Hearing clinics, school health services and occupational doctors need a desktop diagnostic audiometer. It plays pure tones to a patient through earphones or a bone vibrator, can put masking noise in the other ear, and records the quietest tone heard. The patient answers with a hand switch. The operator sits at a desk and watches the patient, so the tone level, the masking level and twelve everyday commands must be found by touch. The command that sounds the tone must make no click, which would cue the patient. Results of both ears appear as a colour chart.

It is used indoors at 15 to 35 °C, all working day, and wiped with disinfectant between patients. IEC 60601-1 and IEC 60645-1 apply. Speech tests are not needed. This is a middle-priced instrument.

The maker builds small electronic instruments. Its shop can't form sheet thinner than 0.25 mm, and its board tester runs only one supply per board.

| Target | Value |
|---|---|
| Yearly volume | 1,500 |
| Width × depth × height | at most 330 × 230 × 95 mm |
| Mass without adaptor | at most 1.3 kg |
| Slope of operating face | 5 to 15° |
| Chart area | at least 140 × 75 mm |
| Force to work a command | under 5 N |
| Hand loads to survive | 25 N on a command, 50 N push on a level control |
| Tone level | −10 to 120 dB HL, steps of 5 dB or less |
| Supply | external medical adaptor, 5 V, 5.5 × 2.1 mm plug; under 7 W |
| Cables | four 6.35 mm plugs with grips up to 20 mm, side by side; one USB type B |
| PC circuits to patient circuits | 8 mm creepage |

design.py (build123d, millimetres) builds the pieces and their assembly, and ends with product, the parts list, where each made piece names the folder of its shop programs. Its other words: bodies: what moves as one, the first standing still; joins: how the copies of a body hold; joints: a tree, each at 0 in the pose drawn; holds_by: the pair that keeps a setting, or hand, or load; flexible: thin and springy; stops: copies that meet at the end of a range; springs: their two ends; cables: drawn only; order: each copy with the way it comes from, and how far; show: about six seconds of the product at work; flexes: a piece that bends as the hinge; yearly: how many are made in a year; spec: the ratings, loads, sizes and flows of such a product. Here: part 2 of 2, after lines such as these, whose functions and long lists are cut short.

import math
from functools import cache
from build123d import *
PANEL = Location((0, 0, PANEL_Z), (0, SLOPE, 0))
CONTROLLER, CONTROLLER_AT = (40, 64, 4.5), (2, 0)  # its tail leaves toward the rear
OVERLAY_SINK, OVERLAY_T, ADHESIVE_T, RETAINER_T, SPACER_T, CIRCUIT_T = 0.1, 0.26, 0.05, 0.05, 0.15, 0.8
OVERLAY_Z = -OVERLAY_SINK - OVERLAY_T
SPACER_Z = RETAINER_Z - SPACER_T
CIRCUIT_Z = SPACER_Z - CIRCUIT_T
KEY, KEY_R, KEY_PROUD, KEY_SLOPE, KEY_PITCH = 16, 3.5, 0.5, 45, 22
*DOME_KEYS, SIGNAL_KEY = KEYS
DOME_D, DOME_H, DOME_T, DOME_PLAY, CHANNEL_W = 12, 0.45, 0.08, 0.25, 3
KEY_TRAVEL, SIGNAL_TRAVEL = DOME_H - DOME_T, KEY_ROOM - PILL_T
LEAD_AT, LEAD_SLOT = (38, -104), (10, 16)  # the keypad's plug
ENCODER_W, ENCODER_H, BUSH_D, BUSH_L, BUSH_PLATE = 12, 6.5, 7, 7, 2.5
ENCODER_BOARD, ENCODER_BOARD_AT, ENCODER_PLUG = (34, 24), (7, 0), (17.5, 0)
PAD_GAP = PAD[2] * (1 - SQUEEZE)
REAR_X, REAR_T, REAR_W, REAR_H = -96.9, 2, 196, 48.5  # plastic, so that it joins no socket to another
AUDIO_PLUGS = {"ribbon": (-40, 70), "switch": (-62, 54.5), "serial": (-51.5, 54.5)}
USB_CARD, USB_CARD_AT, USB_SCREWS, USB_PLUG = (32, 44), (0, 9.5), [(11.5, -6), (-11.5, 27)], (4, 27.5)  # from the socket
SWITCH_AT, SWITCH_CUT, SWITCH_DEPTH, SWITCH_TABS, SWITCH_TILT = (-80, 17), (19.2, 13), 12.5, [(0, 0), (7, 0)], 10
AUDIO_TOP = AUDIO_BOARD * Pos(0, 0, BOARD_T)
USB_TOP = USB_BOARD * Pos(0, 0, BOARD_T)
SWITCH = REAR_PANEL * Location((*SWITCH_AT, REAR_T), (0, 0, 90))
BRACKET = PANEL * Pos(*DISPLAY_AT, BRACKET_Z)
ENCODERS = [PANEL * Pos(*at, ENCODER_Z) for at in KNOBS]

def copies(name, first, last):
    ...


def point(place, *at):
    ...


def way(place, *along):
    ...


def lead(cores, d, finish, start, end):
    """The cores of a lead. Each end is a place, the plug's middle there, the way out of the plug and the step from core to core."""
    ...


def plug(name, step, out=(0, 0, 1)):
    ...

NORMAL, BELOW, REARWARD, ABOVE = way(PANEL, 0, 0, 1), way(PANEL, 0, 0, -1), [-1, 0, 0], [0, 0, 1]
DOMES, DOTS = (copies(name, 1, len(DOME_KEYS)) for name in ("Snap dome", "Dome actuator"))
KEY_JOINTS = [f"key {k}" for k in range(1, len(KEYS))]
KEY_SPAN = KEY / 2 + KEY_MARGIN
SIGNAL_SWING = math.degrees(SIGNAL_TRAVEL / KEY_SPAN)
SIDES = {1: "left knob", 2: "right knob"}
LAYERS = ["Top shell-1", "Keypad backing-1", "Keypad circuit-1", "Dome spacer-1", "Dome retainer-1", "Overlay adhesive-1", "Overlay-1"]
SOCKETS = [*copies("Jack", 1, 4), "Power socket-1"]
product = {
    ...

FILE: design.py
    "joins": [
        *[[upper, lower, "glue"] for lower, upper in zip(LAYERS, LAYERS[1:])],  # backing and overlay adhesive stick on both faces, spacer and retainer underneath
        ["Overlay adhesive-1", "Top shell-1", "glue"],
        ["Contact pill-1", "Overlay-1", "glue"],
        *[[dome, "Dome retainer-1", "glue"] for dome in DOMES],
        *[[copy, "Display-1", "glue"] for copy in ("Display screen-1", "Touch glass-1")],  # taped to its frame by the display's maker
        ["Display gasket-1", "Top shell-1", "glue"],
        *[[copy, "Display bracket-1", "glue"] for copy in copies("Display pad", 1, 2)],
        *[[f"{a}-{k}", f"{b}-{k}", how] for k in SIDES for a, b, how in (
            ("Knob clip", "Knob", "press"), ("Knob clip", "Encoder shaft", "clamp"), ("Knob ring", "Knob", "glue"), ("Knob cap", "Knob", "glue"),
            ("Encoder", "Encoder board", "solder"))],
        *[[copy, "Audio board-1", "solder"] for copy in (*SOCKETS, "Shield can-1")],
        ["USB socket-1", "USB board-1", "solder"],
        ["Power switch-1", "Rear panel-1", "snap"],
        *[[copy, "Display bracket-1", "press"] for copy in copies("Standoff", 1, 4)],  # clinched, their hexagon heads undrawn
        *[[copy, "Top shell-1", "press"] for copy in copies("Insert", 1, 4)],  # their 4.6 knurl is melted in, and drawn at the hole's size
        *[[copy, "Bottom shell-1", "glue"] for copy in copies("Foot", 1, 4)],
    ],

    "joints": [
        *[{"name": name, "type": "hinge", "on": "case", "moves": name, "at": point(place, 0, 0, 0), "axis": BELOW,
           "holds_by": [f"Encoder shaft-{k}", f"Encoder bush-{k}"]} for (k, name), place in zip(SIDES.items(), ENCODERS)],  # the encoder's own detents
        *[{"name": name, "type": "slide", "on": "case", "moves": name, "at": point(PANEL, *at, 0), "axis": BELOW, "range": [0, KEY_TRAVEL]} for name, at in zip(KEY_JOINTS, DOME_KEYS)],
        {"name": "signal key", "type": "hinge", "on": "case", "moves": "signal key", "at": point(PANEL * Pos(SIGNAL_KEY), -KEY_SPAN, 0, OVERLAY_Z), "axis": way(PANEL, 0, 1, 0),
         "range": [0, SIGNAL_SWING], "flexes": "Overlay-1"},  # the film bends at the key's rim and is its spring
        {"name": "power", "type": "hinge", "on": "case", "moves": "rocker", "at": point(SWITCH, 0, 0, 1), "axis": way(SWITCH, 0, 1, 0), "range": [0, 2 * SWITCH_TILT],
         "holds_by": ["Power rocker-1", "Power switch-1"]},  # the switch's own spring; 0 is off
    ],
    # A stroke ends when the dome lies flat on the circuit; film and dome are drawn unbent
    "stops": [{"joint": name, "at": at, "between": [dot, other]} for name, dot in zip(KEY_JOINTS, DOTS) for at, other in ((KEY_TRAVEL, "Keypad circuit-1"), (0, "Overlay-1"))],
    "springs": [{"copy": dome, "from": ["case", point(PANEL, *at, SPACER_Z)], "to": [name, point(PANEL, *at, SPACER_Z + DOME_H)]} for dome, name, at in zip(DOMES, KEY_JOINTS, DOME_KEYS)],
    "cables": [  # ribbons are drawn core by core and without their plugs, which go in before the case is closed
        *lead(20, 1.1, "grey plastic", plug("ribbon", (0, 1.27)), (AUDIO_TOP, (*AUDIO_PLUGS["ribbon"], 2), (0, 0, 1), (0, 1.27))),
        *lead(20, 0.8, "white plastic", (BRACKET, (CONTROLLER_AT[0] - CONTROLLER[0] / 2, 0, PAD_GAP - CONTROLLER[2] / 2), (-1, 0, 0), (0, -1)), plug("display", (0, 1), (-1, 0, 0))),
        *lead(7, 0.8, "grey plastic", (PANEL, (*LEAD_AT, CIRCUIT_Z - 2), (0, 0, -1), (0, -1)), plug("keypad", (1, 0))),
        *[core for name, place in zip(SIDES.values(), ENCODERS)
          for core in lead(4, 1.2, "grey plastic", (place, (*ENCODER_PLUG, 2 - ENCODER_H), (1, 0, 0), (0, 2)), plug(name, (2, 0)))],
        *lead(4, 1.2, "grey plastic", (USB_TOP, (*USB_PLUG, 2), (0, 0, 1), (2, 0)), (AUDIO_TOP, (*AUDIO_PLUGS["serial"], 2), (0, 0, 1), (2, 0))),
        *lead(2, 1.6, "red plastic", (SWITCH, (SWITCH_TABS[1][0] / 2, 0, -SWITCH_DEPTH - 7), (0, 0, -1), SWITCH_TABS[1]),
              (AUDIO_TOP, (*AUDIO_PLUGS["switch"], 2), (0, 0, 1), (2.5, 0))),
    ],
    "order": [
        {"group": "top", "steps": [
            {"put": ["Top shell-1"]},
            {"put": copies("Insert", 1, 4), "from": BELOW, "travel": 30},
            {"group": "keypad", "steps": [
                {"put": ["Keypad circuit-1"]},
                {"put": ["Keypad backing-1"], "from": BELOW, "travel": 10},
                *[{"put": step, "from": NORMAL, "travel": 10} for step in (["Dome spacer-1"], DOMES + DOTS, ["Dome retainer-1"], ["Overlay adhesive-1"])],
                {"group": "film", "steps": [{"put": ["Overlay-1"]}, {"put": ["Contact pill-1"], "from": BELOW, "travel": 10}]},
                {"put": ["@film"], "from": NORMAL, "travel": 10}]},
            {"put": ["@keypad"], "from": NORMAL, "travel": 20},
            *[step for k, name in SIDES.items() for step in (
                {"group": f"{name} encoder", "steps": [{"put": [f"Encoder-{k}", f"Encoder bush-{k}", f"Encoder shaft-{k}"]}, {"put": [f"Encoder board-{k}"], "from": BELOW, "travel": 10}]},
                {"put": [f"@{name} encoder"], "from": BELOW, "travel": 50})],
            {"put": copies("Encoder washer", 1, 2), "from": NORMAL, "travel": 25},
            {"put": copies("Encoder nut", 1, 2), "from": NORMAL, "travel": 25},
            {"put": ["Display gasket-1"], "from": BELOW, "travel": 40},
            {"put": ["Display-1", "Display screen-1", "Touch glass-1"], "from": BELOW, "travel": 40},
            {"group": "bracket", "steps": [
                {"put": ["Display bracket-1"]},
                *[{"put": step, "from": NORMAL, "travel": 15} for step in (copies("Standoff", 1, 4), copies("Display pad", 1, 2))]]},
            *[{"put": step, "from": BELOW, "travel": 40} for step in (["@bracket"], copies("Tapping screw", 1, 4), ["Processor board-1"], copies("Screw", 1, 4))]]},
        {"group": "audio", "steps": [
            {"put": ["Audio board-1"]},
            {"put": [*SOCKETS, "Shield can-1"], "from": ABOVE, "travel": 20},
            *[{"put": step, "from": REARWARD, "travel": 30} for step in (["Rear panel-1"], copies("Jack nut", 1, 4), ["Power switch-1", "Power rocker-1"])]]},
        {"put": ["Bottom shell-1"]},
        {"put": ["@audio"], "from": ABOVE, "travel": 60},
        {"group": "port", "steps": [{"put": ["USB board-1"]}, {"put": ["USB socket-1"], "from": ABOVE, "travel": 20}]},
        {"put": ["@port"], "path": [[REAR_T + 1, 0, 0], [0, 0, 60]]},
        {"put": copies("Tapping screw", 5, 12), "from": ABOVE, "travel": 60},
        {"put": ["@top"], "from": NORMAL, "travel": 50},
        *[{"put": step, "from": BELOW, "travel": 75} for step in (copies("Washer", 1, 4), copies("Screw", 5, 8))],
        {"put": copies("Foot", 1, 4), "from": [0, 0, -1], "travel": 10},
        *[step for k, name in SIDES.items() for step in (
            {"group": name, "steps": [
                {"put": [f"Knob-{k}"]},
                {"put": [f"Knob clip-{k}"], "from": BELOW, "travel": 15},
                *[{"put": [f"{piece}-{k}"], "from": NORMAL, "travel": 10} for piece in ("Knob ring", "Knob cap")]]},
            {"put": [f"@{name}"], "from": NORMAL, "travel": 25})],
    ],
    "show": [
        {"move": {"power": 2 * SWITCH_TILT}, "seconds": 0.5},
        {"light": True, "seconds": 0.5},
        {"move": {"key 9": KEY_TRAVEL}, "seconds": 0.3}, {"move": {"key 9": 0}, "seconds": 0.3},  # ear
        {"move": {"key 11": KEY_TRAVEL}, "seconds": 0.3}, {"move": {"key 11": 0}, "seconds": 0.3},  # frequency
        {"move": {"left knob": 144}, "seconds": 1.2},  # tone to 40 dB, at 5 dB a detent
        {"move": {"right knob": 108}, "seconds": 1},  # masking to 30 dB
        {"move": {"signal key": SIGNAL_SWING}, "seconds": 0.6}, {"move": {"signal key": 0}, "seconds": 0.4},
        {"move": {"left knob": 108}, "seconds": 0.6},  # 10 dB down after a response
    ],
    "spec": {"volts": 5, "watts": 5, "size": [208, 292, 83.5], "grams": 1050,
             "loads": [{"on": "Overlay-1", "newtons": 25, "way": BELOW, "at": point(PANEL, *SIGNAL_KEY, OVERLAY_Z + KEY_PROUD + OVERLAY_T)},
                       {"on": "Touch glass-1", "newtons": 10, "way": BELOW}, {"on": "Knob-1", "newtons": 50, "way": BELOW}]},
}
